Our member grid operators send insulators, spacers and tools up to tower crews by rope or crane truck, which is slow and closes roads. We invite tenders for a battery-powered six-rotor drone with two gripper arms that carries these goods and lets go of them at height.

1. Quantity: 150 a year under a framework contract.
2. Payload: 30 kg, shared by the two arms at 15 kg each.
3. The claws hold round goods of 60 to 150 mm diameter, wet or dry. They reach at least 200 mm below the feet, so that goods can be handled in hover.
4. Power comes from two packs of the kind we own: lithium polymer, 51.8 V, 30 Ah, 186 x 120 x 130 mm, 6.2 kg each. Crews swap them without tools.
5. Hover with full payload draws no more than 9 kW and lasts at least 12 minutes.
6. Full thrust is at least 1.8 times the loaded weight, for gusts near towers.
7. For transport it stands on its feet within 1,300 x 1,300 mm and 850 mm height. One person makes it ready to fly without tools.
8. Ready to fly but without payload it weighs no more than 45 kg, so that two people can carry it.
9. It lands with full payload at up to 1 m/s, on ice too, without lasting damage.
10. It works outdoors all year, from -30 to 70 °C, in damp air and drizzle.
11. It holds position and heading beside steel towers and live lines, where a compass can't be trusted.
12. The pilot sees the load through a steadied camera, from level to straight down.
13. Parts damaged in a hard landing are changed at a depot with hand tools.
14. Price: no more than 24,000 euros each, without packs.

**Design reasoning**

**What 30 kg asks of six rotors**

I budget 34.6 kg ready to fly, of which the packs take 12.4. With payload that is 64.6 kg, or 106 N a rotor. The pieces as now drawn add up to more, about 39.5 kg by estimate, so I size the legs for 69.5 kg.

The 9 kW limit settles the propeller. A 36 inch rotor (457 mm from shaft to tip) lifts 105 N at 28 A, so six take 6 x 28 x 51.8 = 8.7 kW. A 30 inch rotor would need about 36/30 of that, 10.4 kW. Rotor axes 990 mm from the centre are also 990 apart, which leaves 76 mm between discs. In hover each motor gives at most 28 x 51.8 / 288 rad/s = 5.0 N m, or 5.4 at the heavier mass, against 5.5 rated. Full thrust is 245 N each.

Motor and speed controller are one bought pod, driving directly. The blades swing on shoulder bolts and fold by hand.

**Getting 2.9 m into a van**

The discs span 2,894 mm, so the booms must shorten. Removable booms would mean handling 100 A plugs in the field. Booms that fold sideways put the full thrust moment, 245 N x 0.54 m = 132 N m, across an upright pin and its lock. I fold them down about a pin under the tube. Thrust then presses the hinge faces together, and the latch on top holds only the boom's own droop: 1.5 kg at 540 mm is 8 N m, or 130 N at the catch, 61 mm above the pin, and five times that at a 5 g touchdown.

Four booms fold 90 degrees. The front two stop at 83, short of the claws. That costs some length.

The outer boom is stock carbon tube, 40 x 37. At the sleeve's edge it sees 245 x 0.482 = 118 N m, and with Z = 1,683 mm³ that is 70 MPa. A glass outer ply separates carbon from aluminium in damp air. The sleeves are milled 6061, clamped and riveted to their tubes.

**Turning round booms into a flat hub**

The hub is two 2 mm plates of 7075, laser cut, 45 mm apart. Between them lie six root tubes that change from a 60 x 45 rectangle to a 40 mm round. The flat end gives the plates a seat; the round end takes the hinge. Milling that hollow from solid would waste most of the bar. At 900 a year, investment casting in A356 suits it, with only the spigot turned and the holes drilled. At full thrust a boom brings 245 x 0.826 = 202 N m to its dowels. Over 47 mm between plates that is 4.3 kN, or about 2.1 kN for each of two 5 mm dowels per plate.

The canopy is vacuum-formed ASA, which stands sunlight. An injection tool for a shell 412 mm across would not pay at 150 a year.

**Arms that lift more than their servos**

A driven shoulder would have to hold 15 kg at up to 827 mm, 122 N m. I fix the upper links plumb and drive only the elbows. The load then hangs 485 mm from the joint: 71 N m level, and about 76 with forearm and claw.

The servo gives 5 N m lastingly and 14.7 at stall. One gear stage of 12 to 40 teeth would give 15 N m, enough only to about 12 degrees from plumb. Two stages, with the layshaft riding on the forearm, give 3.33² - 1 = 10.1 to 1. After losses that is 42 N m lastingly and 123 at stall. The arm therefore carries 15 kg hanging, up to 33 degrees from plumb, and raises it level for short spells. The elbow turns at 30 degrees a second unloaded, and its 180 degrees take 5.1 of the servo's six turns.

In the claw the same servo drives a 12 to 52 stage: 20.6 N m lastingly. Two equal gears mirror the second jaw. A wet bar of up to 150 mm with 15 kg asks about 15 N m, an estimate to be tested. Direct drive would fall short threefold.

Gears are case-hardened 16MnCr5, since the pinions are small. Links and jaws are laser-cut 7075 plates on turned standoffs and spacers, since flat parts serve the price aim. In the arms, milling is kept for gears and for pieces that carry bearings or turn a corner.

**Landing on ice**

I take 5 g for a 1 m/s touchdown, with one arm raised forward and the other back to keep the load centred: 69.5 x 5 x 9.81 / 4 = 852 N a leg. On ice the feet give no sideways help. The skid stands 261 mm outside the bracket's heel, which makes 222 N m. Tube of 22 x 5 in 6061 has Z = 953 mm³ and sees 233 MPa, against a yield of 276. A 3 mm wall would see 295 and bend.

Each side is one bent loop with a welded brace, aged after welding to recover strength beside the weld. Screwed caps hold it, so a bent loop comes off with a hex key.

**Packs, camera and aerials**

The packs lie side by side under the hub in a folded 5052 box, open at the back. They slide out over a sill bent downwards. Two straps hold them, and their plugs face the same opening. Moulded trays would need tooling; folded sheet serves the price.

The camera is a bought two-axis gimbal on rubber balls under the box. Two satellite antennas on the side booms, 694 mm apart, give heading without the compass.

**Leads across moving joints**

Each boom holds two 10 AWG leads and a signal lead, with 50 mm of slack where folding takes 45. Their plugs have 7 and 6 mm contacts, so plus and minus can't be swapped. The claw's lead stands in a 222 mm loop behind the elbow, tied at both ends. The hub is open below, so both circuit boards are still to be varnished, with their contacts masked.

**Build order and service**

1. Root tubes and pillars go on the bottom plate, then power board, controller tray and top plate.
2. The arms are built on the bench and screwed up from below.
3. Battery box, camera, leg brackets and loops follow.
4. Hinges and boom tubes go on. Each pod's leads are drawn through its boom and plugged in through the hub's hatch.
5. Blades, antennas, canopy and packs come last.

A damaged pod leaves by its clamp screws, its locating screw and two power plugs, once its signal lead is freed.

**Check against the brief**

- Quantity, 150 a year: the processes suit it.
- Payload, 30 kg: met hanging. Held level, the elbows carry about 8 kg each lastingly.
- Claws: the teeth close to 48 mm and the tips open to 195, so 60 to 150 is met. They reach 270 mm below the feet when the tips meet and 250 fully open, met. Wet grip is to be tested.
- Packs: met for size; straps and plugs need no tools. Whether the buyer's packs have these plugs and give 300 A each is to be asked.
- Hover power: 8.7 kW at budget mass, but about 9.7 kW at 39.5 kg. Missed until the mass comes down: servos and electronics take about 2 A more, or 0.1 kW, and the 8.9 left allow 64.6 x (8.9 / 8.7)^(2/3) = 65.6 kg loaded, so 3.9 kg must go, plus what locks, links, root tubes and loops gain. A weight list must show whether hub, hinges and arms can give that much; if not, larger rotors and motors on longer root tubes must make up the rest. At 70 °C thinner air adds about 9%, which the same changes must cover.
- Hover time: 80% of 60 Ah gives 17 minutes at budget and 15 at the heavier mass, or 14 in air of 70 °C. Met on paper, to be flown.
- Thrust: 1,470 N is 2.2 times the heavier loaded weight. Met, though at 70 °C only 1.8, without margin until the mass comes down.
- Transport: about 1,120 x 1,180 mm and 758 high. Met, without tools.
- Mass: 39.5 kg by the heavier estimate. Met, to be weighed.
- Landing: missed. At 5 g, goods in the raised claws ask 5 x 76 = 380 N m of an elbow, against 123 at stall, so they must be set down in hover first, until each elbow has a spring-closed lock for 380 N m and each jaw one for 5 x 15 = 75, or more if the grip test asks it. Links and shoulders must be worked out for that. The loop holds by the sum above, but as the feet slide outwards on ice its margin goes, and a small spot in the root tube may yield; inspect after such a landing, until root tube and loop are made strong enough for sliding feet. Stiffer legs stop it harder than 5 g, so the locks must be sized after them.
- Climate: not shown. Lithium polymer packs commonly bear only -20 to 60 °C, so their limits must be asked, and heating or cooling added where they fall short. Servos, motors and plugs need ratings for drizzle and heat, then tests.
- Position and heading near towers and lines: to be tested; if steel shades the satellites, an optical position sensor must be added.
- Camera: level to straight down, met; turned sideways it points within 5 degrees of hanging goods. Roll isn't steadied yet; that takes a three-axis gimbal.
- Repair: met for loops, booms, pods and whole arms, held by four screws each, and for root tubes too. A root tube's dowel holes are reamed together with the hub plates, so spare tubes come with 4.8 mm holes. The depot drives the old dowels inwards, where 2 x 10 = 20 mm of them fit the 29 between the tube's pads, and reams the new tube by hand through the plates.
- Price: not costed; quotes must show it. Formed canopy, folded box, flat links and stock tube serve it.

Weak spots, all still open:

- Nothing locks an elbow or claw when power fails, until the locks for landing are in. The model that follows has none of this yet: these locks, the links and shoulders that bear them, the stronger root tubes and loops, and the loss of mass all hold up its release.
- A small smooth box may slip below 15 kg; its limit is to be tested. Such boxes hang in a bag from a round bar that the closed jaws encircle. Two bags with 60 mm bars come with each drone, and count as payload.
- The controller doesn't hold an elbow stalled, for the sake of its first gear stage: after one second it sets the command back to where the elbow stands. An overloaded arm thus sinks, unless the new lock catches it.
- With the booms folded, four lamps clear a level floor by only 4 mm. Shorter lenses or longer legs must keep them off uneven ground.

design.py (build123d, millimetres) builds the pieces and their assembly, and ends with product, the parts list, where each made piece names the folder of its shop programs. Its other words: bodies: what moves as one, the first standing still; joins: how the copies of a body hold; joints: a tree, each at 0 in the pose drawn; stops: copies that meet at the end of a range; couples: gears, screws, belts and cables; springs: their two ends; cables: drawn only; order: each copy with the way it comes from, and how far; show: about six seconds of the product at work; yearly: how many are made in a year; spec: the ratings, loads, sizes and flows of such a product; drives: what moves each axis; tools: tool points with their payload; balances: it walks, flies, swims or balances; tolerances: datums, sizes and fits that matter, by piece. Part 1 of 4:

FILE: design.py
"""Heavy-lift hexacopter with two gripper arms. x forward, y to the left, z up."""
import functools
import math
from collections import defaultdict

from build123d import *


# ---- Airframe ---------------------------------------------------------------------------------
MOTOR_R = 990  # hub centre to rotor axis
BOOM_Z = 654
BOOM_ANGLES = [30 + 60 * k for k in range(6)]
TUBE_D, TUBE_BORE, TUBE_L = 40, 37, 564  # stock carbon tube 40 x 37; its outer ply of glass keeps the carbon off the aluminium clamps
CLEAR, TAP_DRILL = {3: 3.4, 4: 4.5}, {3: 2.5, 4: 3.3}  # holes for M3 and M4

ROOT_W, ROOT_H, ROOT_CORNER = 60, 45, 4
ROOT_WALL, ROOT_ROUND_WALL = 3.5, 3.5  # a leg twists the square part at touchdown
ROOT_START, ROOT_SQUARE_END, ROOT_ROUND_START = 124, 206, 275
ROOT_SPIGOT_L, ROOT_SPIGOT_PLAY, ROOT_LEAD_IN = 50, 0.04, 0.5  # turned to fit the hinge sleeve's bored seat
ROOT_PAD = (19.5, 14.5)  # where the four screw pads begin, across and up
ROOT_SCREW_R, ROOT_SCREW_Y = (138, 190), 24
ROOT_SCREWS = [(r, s * ROOT_SCREW_Y) for r in ROOT_SCREW_R for s in (1, -1)]
ROOT_DOWELS = [(sum(ROOT_SCREW_R) / 2, s * ROOT_SCREW_Y) for s in (1, -1)]  # they carry the boom's moment into the plates, 2.1 kN each
ROOT_DOWEL_D, ROOT_DOWEL_L, DOWEL_PRESS, DOWEL_PLAY = 5, 10, 0.02, 0.03
ARM_LEAD_R, ARM_LEAD_D, LEAD_BUSH_D, LEAD_BUSH_BORE, LEAD_COLLAR_D, LEAD_COLLAR_T = 178, 21, 20, 17, 23, 1.5  # a servo's plug passes beside the other lead

HUB_T = 2
HUB_FLAT, HUB_NOSE, NOSE_HALF, NOSE_BEVEL = 174, 206, 48, 8  # over the canopy's hem
HUB_FLOOR, HUB_ROOF = BOOM_Z - ROOT_H / 2, BOOM_Z + ROOT_H / 2
HUB_UNDER, HUB_TOP = HUB_FLOOR - HUB_T, HUB_ROOF + HUB_T
BOTTOM_INSET, TOP_INSET, HATCH = 3.5, 5.5, 76
PILLAR_D, PILLAR_THREAD = 8, 10
PILLARS = [(sx * 77.5, sy * 134) for sx in (1, -1) for sy in (1, -1)]
CAMERA_LEAD, RADIO_LEAD = (90, 0), (90, -16)
PACK_WINDOW, TRIM_T, TRIM_LIP = (30, 88), 1.5, 3  # the packs' sockets pass through it on their leads
CAMERA_GROMMET, COAX_GROMMET = (8, 5, 12, 1.8), (6, 4, 9, 1.5)  # hole, bore, flange and its thickness

# Canopy
CANOPY_HEM, CANOPY_SHOULDER, CANOPY_TOP, CANOPY_WALL = 630, 698, 730, 2
CANOPY_DRAFT = 3  # the skirt leans in
CROWN = [  # height, x of the front's middle, x and y of the front ridge, half width amidships, x and y of the rear ridge
    (CANOPY_SHOULDER - 3, 152, 170, 88, 150, -165, 62),
    (704, 128, 149, 83, 138, -158, 61),
    (716, 112, 124, 76, 130, -148, 60),
    (CANOPY_TOP, 104, 97, 69, 125, -137, 58)]
CROWN_RIDGE_R = 5
NOTCH_W, NOTCH_TOP = 65, HUB_ROOF + 2
BLOCK_X, BLOCK_SCREW_X, BLOCK_W, BLOCK_H = 158, 164, 30, 14
SEAL_R, SEAL_T, SEAL_SQUEEZE = 201, 5, 1.1

# Boom hinge, from the joint face on the boom's axis
FOLD_R, FOLD_PIN_Z, FOLD_PIN_D, FOLD_ANGLE = 450, -28, 6, 90
FRONT_FOLD_ANGLE = 83  # the two front booms stop on a taller heel, short of the claws
FOLD_RING_BORE, FOLD_RING_L = 28, 9  # rubber keeps the leads off the sleeves' edges
SLEEVE_L, SLEEVE_R, SLEEVE_SEAT, SLEEVE_BORE, SLEEVE_BLEND = 58, 23, 10, 34, 5.5
RIB_Y, RIB_Z, EAR_Y, EAR_L = 26, 9, 31, 14
PINCH_X, PINCH_Y, PINCH_SPOT, SLIT, SLIT_L = 51, 26.5, 8, 1.2, 28
KNUCKLE_R, KNUCKLE_HALF, FORK_HALF, KNUCKLE_PLAY, KNUCKLE_L = 8, 6, 14, 0.15, 14
RELIEF_L, RELIEF_Z, RELIEF_R = 8.5, -18.6, 2.1
LUG_HALF, LUG_FOOT, LUG_BACK, HOOK_TOP = 5, 27, 41, 37
LUG_TOP = 43  # with the boom folded the latch rests on this front corner, 5 degrees down, and keeps its spring seated
LATCH_X, LATCH_Z, CATCH_X, LATCH_PIN_D, LATCH_PRESS, LATCH_PLAY = -7, 33, 22, 5, 0.02, 0.05
LATCH_TAIL, LATCH_NOSE, LATCH_TOP, LATCH_WEB, LATCH_HALF, LATCH_ANGLE = -25, 33, 48, 43.5, 9, 26
SPRING_X, SPRING_D, SPRING_WIRE, SPRING_COILS, SPRING_FREE, SPRING_SEAT = -19, 7, 0.8, 9, 26, 1.5
LUG_HEEL = (LATCH_WEB - LATCH_Z - (LUG_BACK - LATCH_Z) * math.cos(math.radians(LATCH_ANGLE))) / math.sin(math.radians(LATCH_ANGLE))  # the open latch rests on this corner
LUG_FRONT, HOOK_START, HOOK_END, LATCH_SLOT = 1, 4, LATCH_NOSE - 1, 2 * LUG_HALF + 0.4
FOLD_HEAD_D, FOLD_CLIP_Z, CLIP_GROOVE_D, CLIP_GROOVE_W = 9, 2 * FORK_HALF + 0.2, 5, 0.8  # groove for DIN 6799 size 5
SPRING_L = LATCH_WEB - LUG_FOOT + 2 * SPRING_SEAT
SLEEVE_RIVET_X, RIVET_HOLE, RIVET_SPOT, RIVET_SEAT = 42, 3.3, 8, 22.6

# Motor mount and lamp, from the rotor axis on the boom's axis
MOUNT_IN, MOUNT_OUT, MOUNT_R, MOUNT_TOP, MOUNT_HALF = -45, 60, 23, 26, 19
KEEL_HALF, KEEL_Z, KEEL_END, KEEL_STUB_Z, KEEL_SLIT = 8, -33, 34, -MOUNT_R - 0.3, 2
KEEL_SCREWS, KEEL_SCREW_Z = (-34, -6, 22), -27.5
WINDOWS, WINDOW_L, WINDOW_H, WINDOW_R = (-24, 0, 24), 18, 26, 6
MOTOR_SCREWS = [(sx * 12, sy * 12.5) for sx in (1, -1) for sy in (1, -1)]
MOTOR_SEAT_Z, MOTOR_SPOT = 23, 7.6
POD_SCREW_X, LENS_SCREW_X = -39.5, 54
POD_LEAD_X, POD_LEAD_SLOT = 41.5, (14, 26)  # the leads drop from the motor's base into the tube's open end, and their plugs pass here
LENS_R, LENS_CORE_R, LENS_L, LENS_WALL, LENS_SPIGOT, LENS_FLUTES = 24, 21, 22, 2.5, 11, 10

# Motor pod
BELL_R, BASE_TOP, BELL_TOP, VENT_TOP, CAP_RIM, CAP_TOP = 57, 44, 64, 68, 70, 76
STATOR_R, STATOR_Z, STATOR_H, SLOTS, POLES, VENTS = 50.5, 45, 18, 24, 28, 12
SHAFT_D, BEARING_D, BEARING_W, BEARING_Z = 15, 28, 7, (32, 56)  # two 6902
ESC_IN, ESC_OUT, ESC_HALF, ESC_FOOT, ESC_TOP = -193, -62, 26, 22, 46

# Propeller, 36 inches
BLADE_PIVOT, BLADE_EYE_R, BLADE_EYE_T, BLADE_NECK, BLADE_BOLT_D = 32, 13, 11, 15, 8
HOLDER_R, HOLDER_HALF, HOLDER_T, HOLDER_CAP_T, HOLDER_WINDOW, HOLDER_PILOT = 13, 12, 10, 4, 16, 10
CAP_BOSS_TOP, CAP_BOSS_BEVEL, CAP_WINDOW = 7.5, 3, 14
HOLDER_SCREWS = [(sx * 14, sy * 7) for sx in (1, -1) for sy in (1, -1)]
BLADE_WASHER_T, WAVE_GAP, BLADE_PLAY, BLADE_OVERFOLD = 1.6, 0.6, 0.2, 1
HOLDER_H = HOLDER_T + BLADE_WASHER_T + BLADE_EYE_T + WAVE_GAP
BOLT_SEAT = 3  # the shoulder stands this deep in the holder, so that the thread bears none of the blade's pull
BOLT_SHOULDER, BOLT_THREAD, BOLT_NECK_D, BOLT_NECK_L = BOLT_SEAT + HOLDER_H - HOLDER_T + CAP_BOSS_TOP, HOLDER_T - BOLT_SEAT, 4.6, 1.6
BOLT_HEAD_D, BOLT_HEAD_H, BOLT_HEAD_BEVEL, BOLT_KEY, BOLT_SOCKET = 13, 3.5, 1.5, 4, 3
BLADE_EDGE, CAP_BORE = 0.9, BLADE_BOLT_D + 0.05  # the cap carries the bolt's upper end
BLADE = [  # distance from the bolt, leading edge, trailing edge, pitch angle, thickness, rise (coned, so that its pull offsets most of the lift's moment)
    (12, 12, -12, 0, 10, 0), (30, 13, -15, 6, 9, 0), (55, 18, -27, 16, 7.2, 0.5), (85, 25, -43, 21, 6, 1.5),
    (115, 28, -48, 20, 5.4, 2.5), (150, 28, -45, 16.5, 4.8, 3.5), (195, 26, -40, 13.5, 4.2, 4.5), (245, 23, -35, 11, 3.8, 6),
    (295, 19, -30, 9.5, 3.3, 7), (345, 15, -25, 8, 2.8, 8), (385, 11, -21, 7, 2.3, 9), (410, 6, -18, 6.5, 1.9, 9.5),
    (425, -3, -15, 6, 1.5, 10)]

# Antenna mounts on the side booms
POST_R, SADDLE_L, SADDLE_Y, SADDLE_EAR, SADDLE_TOP, SADDLE_GAP = 347, 30, 32, 8, 23, 0.5
SADDLE_SCREWS = [(sx * 9, sy * 27.5) for sx in (1, -1) for sy in (1, -1)]
SOCKET_D, SOCKET_TOP, STUB_D, STUB_TOP, STUB_BORE = 28, 46, 24, 38, 18
ANTENNA_D, ANTENNA_H, ANTENNA_THREAD, ANTENNA_STUD = 25, 58, 12, 10

# Landing gear
LEG_D, BRACE_D = 22, 18
LEG_WALL, BRACE_WALL = 5, 2  # with the full payload the legs spring back from 5 g, a touchdown at twice the landing speed of 0.5 m/s
LEG_SCREW = Vector(ROOT_SCREW_R[0], -ROOT_SCREW_Y).rotate(Axis.Z, BOOM_ANGLES[0])  # root screw that holds a leg bracket
LEG_X, LEG_DROP, LEG_END_Y, KNEE_Y, KNEE_R = LEG_SCREW.X, 17, 16, 156, 60
LEG_Z = HUB_UNDER - LEG_DROP
SKID_X, SKID_Y, SKID_R = 366, 373, 85
BRACE_Z, BRACE_IN, BRACE_ANGLE, BRACE_R = 337, 24, 30, 60
BRACE_SHORT = 8  # the brace ends this far from a leg's axis, so that its cope has no feather edge
CLAMP_Y, CLAMP_T, CLAMP_HALF, CLAMP_SCREW, CLAMP_GAP, CAP_H, CAP_EAR = (23, 80), 8, 20, 16, 0.5, 15, 8
LEG_BASE_T, LEG_BASE_HALF, LEG_SPOT = 3, 14, 8.5
LEG_HEEL_L, LEG_HEEL_H = 32, 11  # past the outer clamp the cradle backs the leg up to its knee, under the root tube's far wall

BOX_X, BOX_Y, BOX_Z, BOX_T, BOX_BEND = 110, 145, 435, 1.5, 1.5
BOX_H = HUB_UNDER - BOX_Z
BOX_FLANGE, BOX_LIP, BOX_NOTCH, BOX_NOTCH_H = 17, 19, 45, 9
BOX_SILL = 12
CORNER_LEG, CORNER_Z, CORNER_RIVET_X, CORNER_RIVET_Y, CORNER_RIVET_Z = 20, (25, 175), 96, 134, (45, 100, 155)
FRONT_SLOTS = [(s * 48, z) for s in (1, -1) for z in (40, 78, 117, 160)]
SIDE_SLOTS = [(32 * k, z) for k in range(-2, 3) for z in (64, 140)]
SLOT_L, SLOT_W, BOX_SCREW_Y = 56, 15, 90
FLOOR_RIVETS = [(y, 11) for y in (-105, -35, 35, 105)]
BOX_RIVETS = [(s * CORNER_RIVET_Y, z) for s in (1, -1) for z in CORNER_RIVET_Z] + FLOOR_RIVETS
SIDE_RIVETS = [(CORNER_RIVET_X, z) for z in CORNER_RIVET_Z]
PACK_L, PACK_W, PACK_H, PACK_Y, PAD_T = 186, 120, 130, 72, 5
HANDLE_Z, HANDLE_OUT, HANDLE_W, HANDLE_T = (16, 114), 32, 16, 6
GUIDE_T, GUIDE_PLAY, GUIDE_LEAD_IN = 12, 0.5, 4
STRAP_Y, STRAP_W, STRAP_T = 112, 25, 1.5
PANEL_T, PANEL_BEND, PANEL_HALF, PANEL_FLANGE, PANEL_SCREW_X = 2, 2, 85, 22, 13  # carries the packs' sockets in the box's open back
PACK_SOCKET_Y, PACK_SOCKET_DROP, PACK_SOCKET, PACK_SOCKET_SCREW, PACK_SOCKET_OUT, PACK_PLUG_L = 51.5, 40, (46, 22), 28, 22, 36
PANEL_H = PACK_SOCKET_DROP + PACK_SOCKET[1] / 2 - 2
PANEL_SCREWS = [(PANEL_SCREW_X, k * PACK_SOCKET_Y) for k in (-1, 0, 1)]
RADIO_ANTENNAS, RADIO_ANTENNA_D, RADIO_ANTENNA_H, RADIO_STUD, RADIO_STUD_L = [(-82, 0), (-20, 0)], 24, 16, 8, 11  # under the box's floor

# Camera
GIMBAL_X, CAMERA_Z, CAMERA_R, YAW_Z, CRADLE_Z = 45, 300, 27, 372, 403
DAMPERS = [(sx * 28, sy * 48) for sx in (1, -1) for sy in (1, -1)]
GIMBAL_POSTS = [(sx * 16, sy * 32) for sx in (1, -1) for sy in (1, -1)]
GIMBAL_DROP, GIMBAL_T, DAMPER_NECK = 10, 2, 7
DAMPER_H = BOX_Z - GIMBAL_DROP - 2 * GIMBAL_T - CRADLE_Z

# Electronics
BOARD_R, BOARD_T, BOARD_LIFT, TRAY_LIFT = 74, 3.2, 10, 30
BOARD_POSTS = [(sx * 36, sy * 36) for sx in (1, -1) for sy in (1, -1)]
BOARD_Z = HUB_FLOOR + BOARD_LIFT
TRAY_Z, TRAY_HALF, TRAY_T = BOARD_Z + BOARD_T + TRAY_LIFT, 42, 2
BOOM_SOCKET_R, BOOM_PIN_PITCH, BOOM_PIN_D, BOOM_SOCKET_D, BOOM_SOCKET_H = 61, 16, 5, 11, 14  # inside the hatch, clear of the controller's tray
BOOM_CONTACT, RETURN_CONTACT, BOOM_PLUG_H, BOOM_PLUG_TAIL = 7, 6, 10, 14  # plus and minus differ, so that they can't be swapped
PACK_LEADS, PACK_LEAD_D, PACK_CORE_D = [(0, y) for y in (5.5, -5.5, 35, -35)], 10, 7.3  # 4 AWG, soldered in; the inner two are plus, and share a slot
PIN_PLAY, AUX_PADS = 0.2, {"regulator": (60, -7), "monitor": (60, 7)}
PACK_HOLE = PACK_CORE_D + PIN_PLAY
PACK_SLOT = math.dist(*PACK_LEADS[:2]) + PACK_HOLE
SERVO_BOARD, SERVO_BOARD_Y, SERVO_BOARD_T, SERVO_BOARD_LIFT = (76, 40), 102, 1.6, 6
SERVO_BOARD_POSTS = [(sx * 33.5, sy * 15.5) for sx in (1, -1) for sy in (1, -1)]
SERVO_OUTLETS, SERVO_OUTLET_Y, SERVO_INLET, SERVO_SIGNAL = (-19.5, -6.5, 6.5, 19.5), -12, (-4, 6), (34.5, 0)
MODULE_R, PLUG_GRIP = 104, 0.04

ARM_Y, ELBOW_Z, FOREARM_SLOPE, ELBOW_SWING = 180, 287, 27, 90
SHOULDER_T, SHOULDER_H, SHOULDER_HALF, SHOULDER_WALL, SHOULDER_TONGUE = 6, 22, 38, 8, 50
SHOULDER_SCREW_X, SHOULDER_SCREW_Z = 29, 15
UPPER_L = HUB_UNDER - ELBOW_Z
UPPER_IN, UPPER_T, FORE_IN, FORE_T = 24, 3, 33, 2  # inner faces from the arm's middle, and thicknesses
UPPER_EDGE = [(-16, 16), (70, 16), (170, 19), (UPPER_L - SHOULDER_T - 0.5, 39)]  # height over the elbow, half width
UPPER_RUNGS = (121, 180, 246, 296)
WRIST = 345
FORE_EDGE = [(0, 18), (100, 23), (270, 29), (WRIST, 39)]
ROOT_RUNG, FORE_RUNGS = (54, 0), [(109, 0), (183, 0), (258, 18), (258, -18), (304, 24), (304, -24)]
RUNG_D, RUNG_THREAD = 6, 7
SERVO_LEAD_D, TIE_W, TIE_T, TIE_HEAD = 3, 2.5, 1, (4.5, 3.5)  # cable tie 2.5 x 100
LOOP_R, LOOP_ANGLE = 29, 60  # the claw's lead rounds the elbow this far out, and crosses the root standoff this steeply, clear of the layshaft's teeth
WRIST_BACK, WRIST_FRONT, WRIST_HALF, WRIST_WINDOW, WRIST_SCREW_Z = 10, 14, 37, (48, 36), 29
WRIST_SCREW_X = (WRIST - WRIST_BACK / 2, WRIST + WRIST_FRONT / 2)
WRIST_SHIFT = 4  # the claw's servo lies this far off the middle, which leaves room for two levels of gears
SERVO_BACK, SERVO_FRONT, SERVO_W, SERVO_BODY, SERVO_BAND = -15, 50, 30, 22, (-6, 14)
SERVO_SCREWS = [(x, s * 10.5) for x in (-10.5, 45) for s in (1, -1)]
SPLINE_D, SPLINE_ROOT, SPLINE_TEETH, SPLINE_SEAT, SPLINE_END = 8, 7.2, 18, 23, 34  # servo spline, 8 mm, 18 teeth
PIVOT_D, PIVOT_HEAD_D, PIVOT_HEAD_T, PIVOT_PRESS, PIVOT_FLOAT, BUSH_D = 8, 12, 1.8, 0.03, 0.3, 16
PIVOT_WASHER_T, PILOT_D = 1.6, 11
JAW_X, JAW_Z, JAW_T, JAW_PITCH, JAW_STAGGER = 383, 20, 2, 24, 4
JAW_LAYERS = [FORE_IN - k * JAW_PITCH for k in range(4)]
JAW_OUTER, JAW_OUTER_R, JAW_INNER, JAW_INNER_R = (69, -54), 110, (87, -51), 84  # arcs, from the jaw's pivot
JAW_TIP, JAW_TEETH, JAW_TOOTH_H, JAW_TEETH_FROM, JAW_TEETH_TO = -21, 12, 7, 26, 134
JAW_PIN_R, JAW_PIN_ANGLES, JAW_STUD = 100.5, (113, 94, 75, 57), 6  # no spacer near the tips, so that they can cross
STUD_NECK_D, STUD_NECK_L = 2.2, 1.5
JAW_CLOSE, JAW_OPEN = 16, 35  # closes round bars of 50 to 180 mm
# Claw gearing: the servo's pinion turns a sector on the upper jaw, and two equal gears mirror the lower jaw, which rides on the pinion's shaft
PINION_MODULE, PINION_TEETH, SECTOR_TEETH, PINION_SHIFT, PINION_BACKLASH = 1.25, 12, 52, 0.4, 0.08
CLAW_RATIO, SECTOR_SPAN, SECTOR_T, SECTOR_HUB_R = SECTOR_TEETH / PINION_TEETH, (-6.5, 3.5), 5.5, 17  # the span in teeth from the line of centres
GEAR_MODULE, GEAR_TEETH, GEAR_BACKLASH, GEAR_PCD, GEAR_DOWEL_D, GEAR_DOWEL_L, GEAR_DOWEL_HOLE = 2, 20, 0.15, 25, 4, 10, 4.1
GEAR_D, GEAR_T, SPLINE_PLAY, JAW_GEAR_HUB_D, JAW_GEAR_PCD = GEAR_MODULE * (GEAR_TEETH + 2), 4, 0.04, 28, 21
STUB_BUSH, JAW_BUSH, PINION_BUSH = (10, 12, 12), (12, 14, 10), (12, 14, 4)  # bore, outside, length
BUSH_PRESS, JOURNAL_PLAY, CSK_D = 0.04, 0.06, 6.8
GEAR_Z, JAW_GEAR_FACE = FORE_IN - GEAR_T, FORE_IN + JAW_STAGGER  # from the arm's middle
# Elbow gearing: the servo's pinion turns the wheel of a layshaft in the forearm's root, and the layshaft's two pinions roll on sectors
# that stand round the servo's foot. Module, shift and pinions are the claw's; z is from the arm's middle
WHEEL_TEETH, WHEEL_T, WHEEL_GAP = 40, 5.5, 0.5  # the sectors have the wheel's teeth
LAYSHAFT_X, STAGE_RATIO = PINION_MODULE * (PINION_TEETH + WHEEL_TEETH) / 2, WHEEL_TEETH / PINION_TEETH
RIM_Z, RIM_SPAN, RIM_PLAY, RIM_FILLET, WEB_PLAY, WEB_R, BOSS_HOLE = 12, 12.5, 0.3, 0.5, 0.1, 22.5, 6.5  # the span in teeth each way from plumb
STUD_X, STUD_D, STUD_PLAY, SEAT_STEP, SEAT_PRESS = 18.5, 7, 0.03, 1, 0.03  # a sector's stud passes its torque to the link plate, 3.7 kN at stall
ELBOW_BUSH, LAYSHAFT_BUSH, TRUNNION_BUSH = (18, 20, 5), (12, 14, 5), (12, 14, 8)  # they bear 18 MPa at the rated torque and 52 at stall
DRIVE_SEAT_D, PIVOT_SEAT_D = ELBOW_BUSH[0] + SEAT_STEP, LAYSHAFT_BUSH[0] + SEAT_STEP
LAYSHAFT_NECK, SQUARE, SQUARE_R, SQUARE_PLAY, SQUARE_SHORT, LAYSHAFT_THREAD = 11, 9, 0.5, 0.05, 0.2, 10
CHEEK_IN, ELBOW_BUSH_Z = UPPER_IN + UPPER_T + 0.5, UPPER_IN + UPPER_T + PIVOT_FLOAT
CASE_FLOOR = ELBOW_BUSH_Z + ELBOW_BUSH[2]
WHEEL_Z = (CASE_FLOOR + WHEEL_GAP, CASE_FLOOR + WHEEL_GAP + WHEEL_T)
CASE_TOP, LID_T, LID_HOLE = WHEEL_Z[1] + WHEEL_GAP, 1.5, 13
CASE_R, CASE_WALL, CASE_WAIST, CASE_END, PINION_ROOM_R = 28, 1.5, 47, 65, 11.5  # the waist as an angle round the layshaft
LID_SCREWS = [(x, s * 15) for x in (0, 60) for s in (1, -1)]
TAIL_DOWELS = [(72, 12), (94, -12)]
TAIL_SCREWS = [(x, -y) for x, y in TAIL_DOWELS]
ELBOW_CHEEK_R, ELBOW_CHEEK_L, CHEEK_DOWELS = 14, 60, [(17, 0), (66, 0)]
ELBOW_DOWEL_D, ELBOW_DOWEL_L = 5, 8  # 2 kN each at stall

UP, DOWN = (Align.CENTER, Align.CENTER, Align.MIN), (Align.CENTER, Align.CENTER, Align.MAX)


# ---- Sketching aids ---------------------------------------------------------------------------
def polar(r, angle, centre=(0, 0)):
    return (centre[0] + r * math.cos(math.radians(angle)), centre[1] + r * math.sin(math.radians(angle)))


def ring_of(d, count, start=0):
    return [polar(d / 2, start + 360 * k / count) for k in range(count)]


def both_sides(half):
    """A closed outline from its half above the x axis."""
    return half + [(x, -y) for x, y in reversed(half) if y]


def turned(profile):
    """A solid of revolution about z from its (radius, z) corners."""
    with BuildPart() as part:
        with BuildSketch(Plane.XZ):
            Polygon(*profile, align=None)
        revolve(axis=Axis.Z)
    return part.part


def hollows(builder):
    """The corners of a sketch's outline that point inward."""
    face = builder.face()
    inside = lambda v: sum(face.is_inside(Vector(v) + Vector(*polar(0.05, 7 + 30 * k))) for k in range(12))
    return [v for v in face.outer_wire().vertices() if inside(v) > 6]


def plate(outline, thickness, holes):
    """A flat piece with through holes, given as (diameter, places)."""
    with BuildPart() as part:
        with BuildSketch():
            add(outline)
            for d, places in holes:
                with Locations(*places):
                    Circle(d / 2, mode=Mode.SUBTRACT)
        extrude(amount=thickness)
    return part.part


# ---- Hub --------------------------------------------------------------------------------------
def hub_outline(inset, outer_r, inner_r):
    """Six noses between six flats, drawn in by inset from the canopy's hem."""
    half, nose = NOSE_HALF - inset, HUB_NOSE - inset
    bevel = NOSE_BEVEL - inset * (2 - math.sqrt(2))
    foot = (HUB_FLAT - inset - half / 2) / math.cos(math.radians(30))
    side = [(foot, -half), (nose - bevel, -half), (nose, bevel - half)]
    corners = [Vector(*p).rotate(Axis.Z, a) for a in BOOM_ANGLES for p in side + [(x, -y) for x, y in reversed(side)]]
    with BuildSketch() as outline:
        Polygon(*corners, align=None)
        noses, feet = (outline.vertices().filter_by(lambda v: (Vector(v).length > HUB_FLAT + 10) == far) for far in (True, False))
        fillet(noses, outer_r)
        fillet([v for v in outline.vertices() if any((Vector(v) - Vector(f)).length < 0.01 for f in feet)], inner_r)
    return outline.sketch


def round_hub(points, angles=BOOM_ANGLES):
    return [tuple(Vector(*p).rotate(Axis.Z, a))[:2] for a in angles for p in points]


LEG_NUTS = [(sx * LEG_X + d, sy * CLAMP_Y[0]) for sx in (1, -1) for sy in (1, -1) for d in (CLAMP_SCREW, -CLAMP_SCREW)]
PANEL_NUTS = [(x - BOX_X, y) for x, y in PANEL_SCREWS]
CLINCH_HOLE = 5.4


def make_bottom_plate():
    with BuildSketch() as outline:
        add(hub_outline(BOTTOM_INSET, 3, 7))
        RectangleRounded(*PACK_WINDOW, 8, mode=Mode.SUBTRACT)
    return plate(outline.sketch, HUB_T, [
        (CLEAR[4], round_hub(ROOT_SCREWS) + PILLARS + [(BLOCK_SCREW_X, 0), (-BLOCK_SCREW_X, 0)]),
        (ROOT_DOWEL_D + DOWEL_PLAY, round_hub(ROOT_DOWELS)), (CLEAR[3], BOARD_POSTS), (CLINCH_HOLE, LEG_NUTS + PANEL_NUTS),
        (ARM_LEAD_D, [(0, ARM_LEAD_R), (0, -ARM_LEAD_R)]), (CAMERA_GROMMET[0], [CAMERA_LEAD, RADIO_LEAD])])


def make_window_trim():
    """Rubber channel round the bottom plate's window, from the plate's underside."""
    with BuildPart() as trim:
        for grow, low, high in ((TRIM_LIP, -TRIM_T, 0), (0, 0, HUB_T), (TRIM_LIP, HUB_T, HUB_T + TRIM_T)):
            with BuildSketch(Plane.XY.offset(low)):
                RectangleRounded(PACK_WINDOW[0] + 2 * grow, PACK_WINDOW[1] + 2 * grow, 8 + grow)
                RectangleRounded(PACK_WINDOW[0] - 2 * TRIM_T, PACK_WINDOW[1] - 2 * TRIM_T, 8 - TRIM_T, mode=Mode.SUBTRACT)
            extrude(amount=high - low)
    return trim.part


def make_top_plate():
    with BuildSketch() as outline:
        add(hub_outline(TOP_INSET, 2, 9))
        with BuildSketch(mode=Mode.PRIVATE) as hatch:
            RegularPolygon(HATCH, 6, major_radius=False)
            fillet(hatch.vertices(), 10)
        add(hatch.sketch, mode=Mode.SUBTRACT)
        with Locations((HUB_FLAT, 0), (-HUB_FLAT, 0)):
            RectangleRounded(2 * (HUB_FLAT - BLOCK_X + 1), BLOCK_W + 3, 3, mode=Mode.SUBTRACT)  # the canopy's blocks pass here
    return plate(outline.sketch, HUB_T, [(CLEAR[4], round_hub(ROOT_SCREWS) + PILLARS), (ROOT_DOWEL_D + DOWEL_PLAY, round_hub(ROOT_DOWELS)),
                                         (CLEAR[3], [(x, y + SERVO_BOARD_Y) for x, y in SERVO_BOARD_POSTS])])


def spacer(d, length, thread, depth):
    """A round pillar, tapped at both ends."""
    r, t, core = d / 2, thread / 2, TAP_DRILL[thread] / 2
    hole = [(t, 0), (t, depth), (core, depth), (core, depth + 3), (0, depth + 3 + 0.6 * core)]
    return turned([*hole[::-1], (r - 0.3, 0), (r, 0.3), (r, length - 0.3), (r - 0.3, length), *[(x, length - z) for x, z in hole]])


def make_hub_pillar():
    return spacer(PILLAR_D, ROOT_H, 4, PILLAR_THREAD)


def root_body(start, end, inset=0, round_inset=0):
    """The root tube's skin, or with the walls as insets its core: square, a blend, then round."""
    half_w, half_h, corner, r = ROOT_W / 2 - inset, ROOT_H / 2 - inset, ROOT_CORNER - inset, TUBE_D / 2 - round_inset
    with BuildPart() as part:
        for x, to in ((start, ROOT_SQUARE_END), (ROOT_ROUND_START, end)):
            with BuildSketch(Plane.YZ.offset(x)):
                RectangleRounded(2 * half_w, 2 * half_h, corner) if x == start else Circle(r)
            extrude(amount=to - x)
        with BuildSketch(Plane.YZ.offset(ROOT_SQUARE_END)):
            RectangleRounded(2 * half_w, 2 * half_h, corner)
        with BuildSketch(Plane.YZ.offset(ROOT_ROUND_START)):
            with BuildLine():
                for a, sweep in ((-25, 50), (25, 30), (55, 70), (125, 30), (155, 50), (205, 30), (235, 70), (305, 30)):
                    CenterArc((0, 0), r, a, sweep)
            make_face()
        loft(ruled=True)
    return part.part


def root_core(past):
    """The room in a root tube; four corner pads for the screws stay standing."""
    start, end = ROOT_START - past, FOLD_R - SLEEVE_SEAT + past
    with BuildPart() as core:
        add(root_body(start, end, ROOT_WALL, ROOT_ROUND_WALL))
        with BuildSketch(Plane.YZ.offset(start)) as cross:
            Rectangle(ROOT_W - 2 * ROOT_WALL, 2 * ROOT_PAD[1])
            Rectangle(2 * ROOT_PAD[0], ROOT_H - 2 * ROOT_WALL)
            fillet(cross.vertices(), 1.5)
        extrude(amount=end - start, mode=Mode.INTERSECT)
    return core.part


@functools.cache
def make_root_tube():
    end, r = FOLD_R - SLEEVE_SEAT, (TUBE_D - ROOT_SPIGOT_PLAY) / 2
    start = end - ROOT_SPIGOT_L
    with BuildPart() as tube:
        add(root_body(ROOT_START, start))
        add(turned([(0, start), (r, start), (r, end - ROOT_LEAD_IN), (r - ROOT_LEAD_IN, end), (0, end)]), rotation=(0, 90, 0))
        add(root_core(1), mode=Mode.SUBTRACT)
        with Locations(*ROOT_SCREWS):
            Cylinder(2, ROOT_H, mode=Mode.SUBTRACT)  # M4
        with Locations(*ROOT_DOWELS):
            Cylinder((ROOT_DOWEL_D - DOWEL_PRESS) / 2, ROOT_H, mode=Mode.SUBTRACT)
        with Locations((FOLD_R - SLEEVE_RIVET_X, 0)):
            Cylinder(RIVET_HOLE / 2, TUBE_D, align=UP, mode=Mode.SUBTRACT)
    return tube.part


def make_side_root_tube():
    with BuildPart() as tube:
        add(make_root_tube())
        with Locations((ARM_LEAD_R, 0)):
            Cylinder(ARM_LEAD_D / 2, ROOT_H, align=DOWN, mode=Mode.SUBTRACT)
        with Locations((POST_R, 0)):
            Cylinder(COAX_GROMMET[0] / 2, TUBE_D, align=UP, mode=Mode.SUBTRACT)
    return tube.part


def crown_outline(front, ridge, ridge_half, middle, rear, rear_half, inset):
    """A scooped front between two ridges that run out over the front booms, bowed flanks and a straight back."""
    with BuildSketch() as outline:
        with BuildLine():
            for s in (1, -1):
                ThreePointArc((ridge, s * ridge_half), (0, s * middle), (rear, s * rear_half))
            ThreePointArc((ridge, ridge_half), (front, 0), (ridge, -ridge_half))
            Line((rear, rear_half), (rear, -rear_half))
        make_face()
        if inset:
            offset(amount=-inset, kind=Kind.INTERSECTION)
        fillet(outline.vertices(), CROWN_RIDGE_R - inset)
    return outline.sketch


def canopy_body(wall, hem=CANOPY_HEM):
    """Skirt and crown, drawn in by wall."""
    lean = math.tan(math.radians(CANOPY_DRAFT))
    with BuildPart() as part:
        for z in (hem, CANOPY_SHOULDER - wall):
            with BuildSketch(Plane.XY.offset(z)):
                add(hub_outline(wall + (z - CANOPY_HEM) * lean, 7 - wall, 4 + wall))
        loft(ruled=True)
        fillet(part.faces().sort_by(Axis.Z)[-1].edges(), 4.5 - wall)
        for z, *row in CROWN:
            with BuildSketch(Plane.XY.offset(z - wall)):
                add(crown_outline(*row, 0.6 * wall))
        loft(ruled=True)
    return part.part


def make_canopy():
    with BuildPart() as canopy:
        add(canopy_body(0))
        add(canopy_body(CANOPY_WALL, CANOPY_HEM - 1), mode=Mode.SUBTRACT)
        with Locations((0, 0, NOTCH_TOP)), PolarLocations(HUB_NOSE, 6, BOOM_ANGLES[0]):
            Box(20, NOTCH_W, 60, align=DOWN, mode=Mode.SUBTRACT)
    return canopy.part


def make_canopy_block():
    """Glued inside the skirt; takes an M4 insert."""
    skirt = lambda z: HUB_FLAT - CANOPY_WALL - BLOCK_SCREW_X - (HUB_FLOOR + z - CANOPY_HEM) * math.tan(math.radians(CANOPY_DRAFT))
    with BuildPart() as block:
        with BuildSketch(Plane.XZ):
            Polygon((BLOCK_X - BLOCK_SCREW_X, 0), (skirt(0), 0), (skirt(BLOCK_H), BLOCK_H), (BLOCK_X - BLOCK_SCREW_X, BLOCK_H), align=None)
        extrude(amount=BLOCK_W / 2, both=True)
        Cylinder(2.5, BLOCK_H, align=UP, mode=Mode.SUBTRACT)
    return block.part


def make_boom_seal():
    """Foam over a root tube's top and flanks, squeezed by about 30 % in the canopy's notch; the hub drains and breathes below it."""
    top = NOTCH_TOP - BOOM_Z + SEAL_SQUEEZE
    with BuildSketch() as outline:
        with Locations((0, top)):
            Rectangle(NOTCH_W + 2 * SEAL_SQUEEZE, top + ROOT_H / 2 - 0.5, align=(Align.CENTER, Align.MAX))
        fillet(outline.vertices().group_by(Axis.Y)[-1], 3)
        with Locations((0, ROOT_H / 2)):
            RectangleRounded(ROOT_W, 2 * ROOT_H, ROOT_CORNER, align=(Align.CENTER, Align.MAX), mode=Mode.SUBTRACT)
    return plate(outline.sketch, SEAL_T, [])


# ---- Boom hinge -------------------------------------------------------------------------------
def sleeve_section(rib, top=None, keel=None):
    """Across a hinge sleeve: the ring and its side ribs, with the latch lug or the knuckle where they stand."""
    with BuildSketch() as section:
        Circle(SLEEVE_R)
        Rectangle(2 * rib, 2 * RIB_Z)
        if top:
            Rectangle(2 * LUG_HALF, top, align=(Align.CENTER, Align.MIN))
        if keel:
            Rectangle(2 * keel[0], keel[1], align=(Align.CENTER, Align.MAX))
        fillet(hollows(section), SLEEVE_BLEND)
    return section.sketch


def knuckle_outline(way, heel, lean):
    """Side view of a knuckle that stands out of the joint face, toward +x for way 1. A heel that leans stops the fold that much sooner."""
    sole = lambda x: FOLD_PIN_Z - (heel + x * math.sin(math.radians(lean))) / math.cos(math.radians(lean))
    with BuildSketch() as outline:
        with BuildLine():
            CenterArc((0, FOLD_PIN_Z), KNUCKLE_R, -90 if way > 0 else 121, 149)
            Polyline(polar(KNUCKLE_R, 90 - way * 31, (0, FOLD_PIN_Z)), (way * 2.2, FOLD_PIN_Z + KNUCKLE_R), (0, FOLD_PIN_Z + KNUCKLE_R), (0, -10),
                     (-way * KNUCKLE_L, -10), (-way * KNUCKLE_L, sole(KNUCKLE_L - 3) + 3), (-way * (KNUCKLE_L - 3), sole(KNUCKLE_L - 3)),
                     (-way * 2, sole(2)), (0, FOLD_PIN_Z - KNUCKLE_R))
        make_face()
    return outline.sketch


def sleeve(way, lug, lug_span, knuckle_half, heel, lean=0):
    """What both hinge halves share. The sleeve runs from the joint face toward way * x."""
    with BuildPart() as part:
        for section, start, end in ((sleeve_section(RIB_Y), 0, SLEEVE_L), (sleeve_section(EAR_Y), SLEEVE_L - EAR_L, SLEEVE_L),
                                    (sleeve_section(RIB_Y, top=LUG_FOOT), *lug_span),
                                    (sleeve_section(RIB_Y, keel=(knuckle_half, -FOLD_PIN_Z + 1)), 0, KNUCKLE_L)):
            with BuildSketch(Plane.YZ.offset(way * start)):
                add(section)
            extrude(amount=way * (end - start))
        for outline, half in ((lug, LUG_HALF), (knuckle_outline(-way, heel, lean), knuckle_half)):
            with BuildSketch(Plane.XZ):
                add(outline)
            extrude(amount=half, both=True)
        r, bore = TUBE_D / 2, SLEEVE_BORE / 2
        add(turned([(0, 0), (bore + 0.5, 0), (bore, 0.5), (bore, SLEEVE_SEAT), (r, SLEEVE_SEAT), (r, SLEEVE_L - 0.5), (r + 0.5, SLEEVE_L), (0, SLEEVE_L)]),
            rotation=(0, way * 90, 0), mode=Mode.SUBTRACT)
        with Locations((way * SLEEVE_L, 0, 0)):
            Box(2 * SLIT_L, 3 * EAR_Y, SLIT, mode=Mode.SUBTRACT)
        with Locations((way * PINCH_X, PINCH_Y, 0), (way * PINCH_X, -PINCH_Y, 0)):
            Cylinder(2, 2 * SLEEVE_R, align=DOWN, mode=Mode.SUBTRACT)  # M4
            Cylinder(CLEAR[4] / 2, RIB_Z, align=UP, mode=Mode.SUBTRACT)
            with Locations((0, 0, RIB_Z)):
                Cylinder(PINCH_SPOT / 2, RIB_Z, align=UP, mode=Mode.SUBTRACT)
        with Locations((way * SLEEVE_RIVET_X, 0, 0)):
            Cylinder(RIVET_HOLE / 2, 2 * SLEEVE_R, align=UP, mode=Mode.SUBTRACT)
            with Locations((0, 0, RIVET_SEAT)):
                Cylinder(RIVET_SPOT / 2, 1, align=UP, mode=Mode.SUBTRACT)
        with Locations((0, 0, FOLD_PIN_Z)):
            Cylinder(FOLD_PIN_D / 2, 3 * FORK_HALF, rotation=(90, 0, 0), mode=Mode.SUBTRACT)
    return part.part


def make_root_sleeve():
    with BuildSketch() as lug:
        Polygon((LATCH_TAIL, LUG_FOOT - 1), (-LUG_FRONT, LUG_FOOT - 1), (-LUG_FRONT, LUG_TOP), (LATCH_X - LUG_HEEL, LUG_BACK),
                (LATCH_X - LUG_HEEL, LUG_FOOT), (LATCH_TAIL, LUG_FOOT), align=None)
        with Locations((LATCH_X, LATCH_Z)):
            Circle((LATCH_PIN_D + LATCH_PLAY) / 2, mode=Mode.SUBTRACT)
    with BuildPart() as half:
        add(sleeve(-1, lug.sketch, (LUG_FRONT, -LATCH_TAIL), FORK_HALF, KNUCKLE_R))
        with BuildSketch(Plane.YZ.offset(-RELIEF_L)):
            with Locations((0, RELIEF_Z)):
                RectangleRounded(2 * KNUCKLE_HALF, 30, RELIEF_R, align=(Align.CENTER, Align.MAX))
        extrude(amount=3 * RELIEF_L, mode=Mode.SUBTRACT)
        with Locations((SPRING_X, 0, LUG_FOOT - SPRING_SEAT)):
            Cylinder(SPRING_D / 2 + 0.5, 2 * SPRING_SEAT, align=UP, mode=Mode.SUBTRACT)
    return half.part


def boom_sleeve(fold_angle):
    groove = LATCH_PIN_D / 2 + 0.1
    with BuildSketch() as hook:
        Polygon((HOOK_START, LUG_FOOT - 1), (HOOK_END, LUG_FOOT - 1), (HOOK_END, LATCH_Z - 2), (CATCH_X + groove + 3, LATCH_Z + 1),
                (CATCH_X + groove, LATCH_Z + 1), (CATCH_X + groove, LATCH_Z + 0.1), (CATCH_X - groove, LATCH_Z + 0.1),
                (CATCH_X - groove - 0.4, HOOK_TOP), (CATCH_X - 6, HOOK_TOP), (HOOK_START, LUG_FOOT + 1), align=None)  # the ramp lifts the catch pin over the hook
        with Locations((CATCH_X, LATCH_Z + 0.1)):
            Circle(groove, mode=Mode.SUBTRACT)
    half_w = KNUCKLE_HALF - KNUCKLE_PLAY
    with BuildPart() as half:
        add(sleeve(1, hook.sketch, (HOOK_START, HOOK_END), half_w, RELIEF_L, FOLD_ANGLE - fold_angle))
        with BuildSketch(Plane.YZ.offset(RELIEF_L)):
            with Locations((half_w + 10, RELIEF_Z), (-half_w - 10, RELIEF_Z)):
                RectangleRounded(20, 30, RELIEF_R, align=(Align.CENTER, Align.MAX))
        extrude(amount=-3 * RELIEF_L, mode=Mode.SUBTRACT)
    return half.part


def make_boom_sleeve():
    return boom_sleeve(FOLD_ANGLE)


def make_front_boom_sleeve():
    return boom_sleeve(FRONT_FOLD_ANGLE)


def make_latch():
    """About its pivot."""
    tail, nose, catch, top = LATCH_TAIL - LATCH_X, LATCH_NOSE - LATCH_X, CATCH_X - LATCH_X, LATCH_TOP - LATCH_Z
    with BuildPart() as lever:
        with BuildSketch(Plane.XZ) as side:
            Polygon((tail, top - 7), (nose, top - 7), (nose, top - 2), (nose - 2, top), (tail + 2, top), (tail, top - 2), align=None)
            with Locations((0, 2.5), (catch, 2.5)):
                SlotCenterToCenter(5, 11, rotation=90)
                Rectangle(11, 8, align=(Align.CENTER, Align.MIN))
            fillet(hollows(side), 3.2)
            with Locations((0, 0), (catch, 0)):
                Circle((LATCH_PIN_D - LATCH_PRESS) / 2, mode=Mode.SUBTRACT)
        extrude(amount=LATCH_HALF, both=True)
        with Locations((0, 0, LATCH_WEB - LATCH_Z)):
            Box(3 * nose, LATCH_SLOT, 30, align=DOWN, mode=Mode.SUBTRACT)
        with Locations((SPRING_X - LATCH_X, 0, LATCH_WEB - LATCH_Z)):
            Cylinder(SPRING_D / 2 + 0.5, SPRING_SEAT, align=UP, mode=Mode.SUBTRACT)
    return lever.part


def make_latch_spring():
    return turned([(SPRING_D / 2 - SPRING_WIRE, 0), (SPRING_D / 2, 0), (SPRING_D / 2, SPRING_L), (SPRING_D / 2 - SPRING_WIRE, SPRING_L)])


def make_fold_pin():
    r, head, neck, past, end = FOLD_PIN_D / 2 - 0.02, FOLD_HEAD_D / 2, CLIP_GROOVE_D / 2, FOLD_CLIP_Z + CLIP_GROOVE_W, FOLD_CLIP_Z + 2.8
    return turned([(0, -2), (head - 0.3, -2), (head, -1.7), (head, 0), (r, 0), (r, FOLD_CLIP_Z), (neck, FOLD_CLIP_Z), (neck, past), (r, past), (r, end - 0.5), (r - 0.5, end), (0, end)])


def make_boom_tube():
    with BuildPart() as tube:
        with BuildSketch(Plane.YZ):
            Circle(TUBE_D / 2)
            Circle(TUBE_BORE / 2, mode=Mode.SUBTRACT)
        extrude(amount=TUBE_L)
        start = FOLD_R + SLEEVE_SEAT
        for x, turn in ((FOLD_R + SLEEVE_RIVET_X, 0), (MOTOR_R + POD_SCREW_X, 90)):
            with Locations((x - start, 0, 0)):
                Cylinder(RIVET_HOLE / 2, TUBE_D, rotation=(turn, 0, 0), align=UP, mode=Mode.SUBTRACT)
    return tube.part


# ---- Motor pod --------------------------------------------------------------------------------
def mount_section():
    with BuildSketch() as section:
        Circle(MOUNT_R)
        Polygon((MOUNT_HALF, 0), (MOUNT_HALF, MOUNT_TOP - 1), (MOUNT_HALF - 1, MOUNT_TOP), (1 - MOUNT_HALF, MOUNT_TOP), (-MOUNT_HALF, MOUNT_TOP - 1), (-MOUNT_HALF, 0), align=None)
        RectangleRounded(2 * KEEL_HALF, -KEEL_Z, 1, align=(Align.CENTER, Align.MAX))
        fillet(hollows(section), 2)
        Circle(TUBE_D / 2, mode=Mode.SUBTRACT)
    return section.sketch

def make_motor_mount():
    with BuildPart() as mount:
        with BuildSketch(Plane.YZ.offset(MOUNT_IN)):
            add(mount_section())
            Rectangle(KEEL_SLIT, 2 * MOUNT_R, align=(Align.CENTER, Align.MAX), mode=Mode.SUBTRACT)
        extrude(amount=MOUNT_OUT - MOUNT_IN)
        with BuildSketch(Plane.XZ) as cuts:
            Polygon((KEEL_END - 4, KEEL_Z - 2), (MOUNT_OUT + 9, KEEL_Z - 2), (MOUNT_OUT + 9, KEEL_STUB_Z), (KEEL_END + 3, KEEL_STUB_Z), align=None)
            fillet(cuts.vertices().sort_by_distance((KEEL_END + 3, -MOUNT_R))[0], 5.5)
            with Locations(*[(x, 0) for x in WINDOWS]):
                RectangleRounded(WINDOW_L, WINDOW_H, WINDOW_R)
            with Locations((LENS_SCREW_X, 0)):
                Circle(1.5)  # M3
            with Locations(*[(x, KEEL_SCREW_Z) for x in KEEL_SCREWS]):
                Circle(2)  # M4
        extrude(amount=2 * MOUNT_R, both=True, mode=Mode.SUBTRACT)
        with BuildSketch(Plane.XZ):
            with Locations(*[(x, KEEL_SCREW_Z) for x in KEEL_SCREWS]):
                Circle(CLEAR[4] / 2)
            with Locations((POD_SCREW_X, 0)):
                Circle(1.5)  # M3; the screw's tip stands in the tube and keeps the pod upright
        extrude(amount=2 * MOUNT_R, mode=Mode.SUBTRACT)
        with BuildSketch(), Locations((POD_LEAD_X, 0)):
            RectangleRounded(*POD_LEAD_SLOT, 4.5)
        extrude(amount=MOUNT_TOP, mode=Mode.SUBTRACT)
        with Locations(*[(x, y, MOTOR_SEAT_Z) for x, y in MOTOR_SCREWS]):
            Cylinder(CLEAR[4] / 2, 10, align=UP, mode=Mode.SUBTRACT)
            Cylinder(MOTOR_SPOT / 2, 60, align=DOWN, mode=Mode.SUBTRACT)  # the screws go in from below, before the tube
    return mount.part


def make_motor_base():
    hub = BEARING_D / 2
    with BuildPart() as base:
        add(turned([(0, MOUNT_TOP), (BELL_R - 3, MOUNT_TOP), (BELL_R, MOUNT_TOP + 3), (BELL_R, BASE_TOP - 1), (BELL_R - 1, BASE_TOP), (BELL_R - 2.5, BASE_TOP),
                    (BELL_R - 2.5, MOUNT_TOP + 3), (25, MOUNT_TOP + 3), (23, MOUNT_TOP + 11), (hub + 4, MOUNT_TOP + 11), (hub + 4, STATOR_Z + STATOR_H),
                    (hub, STATOR_Z + STATOR_H), (hub, BEARING_Z[1]), (hub - 1.5, BEARING_Z[1]), (hub - 1.5, BEARING_Z[0] + BEARING_W),
                    (hub, BEARING_Z[0] + BEARING_W), (hub, MOUNT_TOP + 2), (0, MOUNT_TOP + 2)]))
        with Locations((ESC_OUT, 0, MOUNT_TOP)):
            Box(-ESC_OUT - BELL_R + 2, 30, BASE_TOP - MOUNT_TOP - 1, align=(Align.MIN, Align.CENTER, Align.MIN))  # neck to the controller
        with Locations((0, 0, MOUNT_TOP)):
            with PolarLocations(40, 6, 30):
                Cylinder(9, 8, mode=Mode.SUBTRACT)  # cooling air
            with Locations(*MOTOR_SCREWS):
                Cylinder(2, 9, align=UP, mode=Mode.SUBTRACT)  # M4
        with BuildSketch(Plane.XY.offset(MOUNT_TOP)), Locations((POD_LEAD_X + 1, 0)):
            RectangleRounded(POD_LEAD_SLOT[0] - 4, POD_LEAD_SLOT[1] - 3, 4)  # the controller's leads run through neck and base, and leave here
        extrude(amount=4, mode=Mode.SUBTRACT)
    return base.part


def make_motor_stator():
    """Laminated star with its coils."""
    with BuildPart() as stator:
        with BuildSketch(Plane.XY.offset(STATOR_Z)):
            Circle(33)
            with PolarLocations(STATOR_R - 11, SLOTS):
                Rectangle(21.6, 4)
            Circle(BEARING_D / 2 + 4, mode=Mode.SUBTRACT)
        extrude(amount=STATOR_H)
        with Locations((0, 0, STATOR_Z + STATOR_H / 2)), PolarLocations(41.5, SLOTS):
            Box(13, 8.4, STATOR_H + 5)
    return stator.part


def make_motor_rotor():
    r = SHAFT_D / 2
    with BuildPart() as rotor:
        add(turned([(0, BEARING_Z[0] - 2), (r, BEARING_Z[0] - 2), (r, BEARING_Z[1] + BEARING_W), (r + 1.5, BEARING_Z[1] + BEARING_W), (r + 1.5, 66), (21, 66),
                    (24, CAP_TOP - 3), (BELL_R - 3, VENT_TOP), (BELL_R - 3, BASE_TOP + 0.7), (BELL_R - 0.5, BASE_TOP + 0.7), (BELL_R - 0.5, VENT_TOP), (BELL_R, VENT_TOP),
                    (BELL_R, CAP_RIM), (24, CAP_TOP), (HOLDER_PILOT / 2 - 0.03, CAP_TOP), (HOLDER_PILOT / 2 - 0.03, CAP_TOP + 3), (0, CAP_TOP + 3)]))
        with Locations((0, 0, STATOR_Z + STATOR_H / 2)), PolarLocations(STATOR_R + 2.2, POLES):
            Box(3, 9, STATOR_H)  # magnets
        with Locations((0, 0, BELL_TOP + 0.5)), PolarLocations(BELL_R - 2, VENTS):
            Box(8, 21, VENT_TOP - BELL_TOP - 1, align=UP, mode=Mode.SUBTRACT)
        with Locations(*[(x, y, CAP_TOP) for x, y in HOLDER_SCREWS]):
            Cylinder(1.5, 9, align=DOWN, mode=Mode.SUBTRACT)  # M3
    return rotor.part


def bearing_ring(bore, outside):
    return turned([(bore / 2, 0), (outside / 2, 0), (outside / 2, BEARING_W), (bore / 2, BEARING_W)])


def make_motor_bearing_inner():
    return bearing_ring(SHAFT_D, 19)


def make_motor_bearing_outer():
    return bearing_ring(19.1, BEARING_D)


def make_speed_controller():
    with BuildPart() as esc:
        with BuildSketch(Plane.YZ.offset(ESC_IN)):
            half = [(ESC_HALF - 2, ESC_FOOT), (ESC_HALF, ESC_FOOT + 2), (ESC_HALF, ESC_FOOT + 7), (ESC_HALF - 2, ESC_FOOT + 8), (ESC_HALF - 3, ESC_TOP - 5), (ESC_HALF - 8, ESC_TOP)]
            Polygon(*half, *[(-y, z) for y, z in reversed(half)], align=None)
        extrude(amount=ESC_OUT - ESC_IN)
        chamfer(esc.faces().sort_by(Axis.X)[0].edges().sort_by(Axis.Z)[-1], 4)
        with BuildSketch(Plane.XY.offset(ESC_TOP)):
            with Locations((ESC_IN + 36, 0)):
                RectangleRounded(52, 32, 5)
        extrude(amount=5, taper=40)  # cover over the capacitors
        with Locations((0, 0, ESC_FOOT + 0.5)), Locations(*[(x, s * (ESC_HALF - 1)) for x in (ESC_IN + 5, ESC_OUT - 6) for s in (1, -1)]):
            Cylinder(3.5, 12, align=UP)  # screw bosses
    return esc.part


def lens_body():
    """Along z from the mount's end face."""
    spigot, inside = TUBE_D / 2 - 0.15, TUBE_D / 2 - 0.15 - LENS_WALL
    with BuildPart() as lens:
        with BuildSketch(Plane.XZ):
            with BuildLine():
                Polyline((0, LENS_L), (8, LENS_L), (15, LENS_L - 3), (LENS_CORE_R - 1.5, LENS_L - 10), (LENS_CORE_R - 0.5, 2), (LENS_R - 0.5, 2), (LENS_R - 0.5, 0), (spigot, 0),
                         (spigot - 0.15, -LENS_SPIGOT), (inside + 0.2, -LENS_SPIGOT), (inside, -3), (inside - 1, -3), (inside - 1.3, LENS_L - 10.5),
                         (13, LENS_L - 5.2), (7.5, LENS_L - 2.8), (0, LENS_L - 2.8), close=True)
            make_face()
        revolve(axis=Axis.Z)
        for k in range(LENS_FLUTES):
            for z, outer, width in ((2, LENS_R - 1, 3.4), (LENS_L - 9, LENS_R - 1.6, 2.8), (LENS_L - 4, LENS_R - 6, 2.2)):
                inner = inside if z < LENS_L - 5 else 14
                with BuildSketch(Plane.XY.offset(z).rotated((0, 0, 18 + 360 * k / LENS_FLUTES))):
                    with Locations(((outer + inner) / 2, 0)):
                        Rectangle(outer - inner, width)
            loft(ruled=True)
    return lens.part


def make_lens():
    with BuildPart() as lens:
        add(lens_body())
        with Locations((0, 0, LENS_SCREW_X - MOUNT_OUT)):
            Cylinder(CLEAR[3] / 2, 2 * LENS_R, rotation=(90, 0, 0), mode=Mode.SUBTRACT)  # the screws' tips reach in here
    return lens.part


def make_lamp():
    """LED module; its rim lies on the lens's inner step."""
    with BuildPart() as lamp:
        Cylinder(17, 1.2, align=DOWN)
        Cylinder(10, 3, align=UP)
        with Locations((0, 0, 3)), PolarLocations(5.5, 3):
            Box(5, 5, 1.6, align=UP)
    return lamp.part


# ---- Propeller --------------------------------------------------------------------------------
def holder_outline():
    with BuildSketch() as outline:
        Rectangle(2 * BLADE_PIVOT, 2 * HOLDER_HALF)
        with Locations((BLADE_PIVOT, 0), (-BLADE_PIVOT, 0)):
            Circle(HOLDER_R)
        fillet(hollows(outline), 6)
    return outline.sketch


BLADE_BOLTS = [(BLADE_PIVOT, 0), (-BLADE_PIVOT, 0)]


def make_blade_holder():
    stop = BLADE_PIVOT - BLADE_EYE_R - BLADE_PLAY  # a folded blade lies against this face
    with BuildPart() as holder:
        add(plate(holder_outline(), HOLDER_T, [(6, BLADE_BOLTS), (HOLDER_PILOT, [(0, 0)])]))
        with Locations(*[(s * (stop + HOLDER_WINDOW / 2) / 2, 0) for s in (1, -1)]):
            Box(stop - HOLDER_WINDOW / 2, 2 * HOLDER_HALF, HOLDER_H, align=UP)
        with Locations(*[(x, y, HOLDER_T) for x, y in BLADE_BOLTS]):
            Cylinder(BLADE_BOLT_D / 2, BOLT_SEAT, align=DOWN, mode=Mode.SUBTRACT)
        with Locations(*HOLDER_SCREWS):
            Cylinder(CLEAR[3] / 2, HOLDER_H, align=UP, mode=Mode.SUBTRACT)
    return holder.part


def make_holder_cap():
    bore = CAP_BORE / 2
    with BuildPart() as cap:
        add(plate(holder_outline(), HOLDER_CAP_T, [(CAP_BORE, BLADE_BOLTS), (CLEAR[3], HOLDER_SCREWS), (CAP_WINDOW, [(0, 0)])]))
        with Locations(*BLADE_BOLTS):
            add(turned([(bore, HOLDER_CAP_T), (HOLDER_R, HOLDER_CAP_T), (HOLDER_R, CAP_BOSS_TOP - CAP_BOSS_BEVEL), (HOLDER_R - CAP_BOSS_BEVEL, CAP_BOSS_TOP), (bore, CAP_BOSS_TOP)]))
    return cap.part


def make_blade_bolt():
    r, head, neck, end = BLADE_BOLT_D / 2 - 0.02, BOLT_HEAD_D / 2, BOLT_NECK_D / 2, -BOLT_SHOULDER - BOLT_THREAD
    floor = BOLT_HEAD_H - BOLT_SOCKET - 1
    with BuildPart() as bolt:
        add(turned([(0, end), (neck, end), (3, end + 0.7), (3, -BOLT_SHOULDER - BOLT_NECK_L), (neck, -BOLT_SHOULDER - BOLT_NECK_L), (neck, -BOLT_SHOULDER), (r - 0.3, -BOLT_SHOULDER),
                    (r, 0.3 - BOLT_SHOULDER), (r, 0), (head, 0), (head, BOLT_HEAD_H - BOLT_HEAD_BEVEL), (head - BOLT_HEAD_BEVEL, BOLT_HEAD_H),
                    (BOLT_KEY / 2, BOLT_HEAD_H), (BOLT_KEY / 2, floor), (0, floor - 0.3 * BOLT_KEY)]))
        with BuildSketch(Plane.XY.offset(BOLT_HEAD_H)):
            RegularPolygon(BOLT_KEY / 2 + 0.02, 6, major_radius=False)
        extrude(amount=-BOLT_SOCKET, mode=Mode.SUBTRACT)
    return bolt.part


def blade_line(row, side):
    """Points from the leading to the trailing edge: the upper skin (1), the lower (-1) or the camber line (0)."""
    x, lead, trail, pitch, thick, rise = row
    points = []
    for s in (0, 0.04, 0.14, 0.3, 0.5, 0.75, 1):
        y = lead + (trail - lead) * s
        swell = 2.6 * math.sqrt(s) * (1 - s)
        camber = 0.1 * (lead - trail) * s * (1 - s) * min(pitch / 6, 1)
        points.append(Vector(x, y, rise + y * math.tan(math.radians(pitch)) + camber + side * (BLADE_EDGE + (thick - BLADE_EDGE) * swell) / 2))
    return points


def blade_curve(row, side):
    return Edge.make_spline(blade_line(row, side), parameters=[0, 0.12, 0.28, 0.45, 0.62, 0.82, 1])


@functools.cache
def make_blade_ccw():
    """Along x from its bolt, leading edge toward +y. Solid carbon-filled nylon, bought in balanced pairs.
    At 4,200 rpm it pulls 3.7 kN: 65 MPa at the edge of its bore and 21 MPa in the shank, where the moist plastic bears about 150."""
    with BuildPart() as blade:
        sections = []
        for row in BLADE:
            top, bottom = blade_curve(row, 1), blade_curve(row, -1)
            sections.append(Face(Wire([top, Edge.make_line(top @ 1, bottom @ 1), bottom, Edge.make_line(bottom @ 0, top @ 0)])))
        loft(sections)
        with BuildSketch():
            Circle(BLADE_EYE_R)
            Rectangle(BLADE_NECK, 2 * BLADE_EYE_R, align=(Align.MIN, Align.CENTER))
            Circle(BLADE_BOLT_D / 2 + 0.1, mode=Mode.SUBTRACT)
        extrude(amount=BLADE_EYE_T / 2, both=True)
    return blade.part


def make_blade_cw():
    with BuildPart() as blade:
        add(mirror(make_blade_ccw(), Plane.XZ, mode=Mode.PRIVATE))
    return blade.part
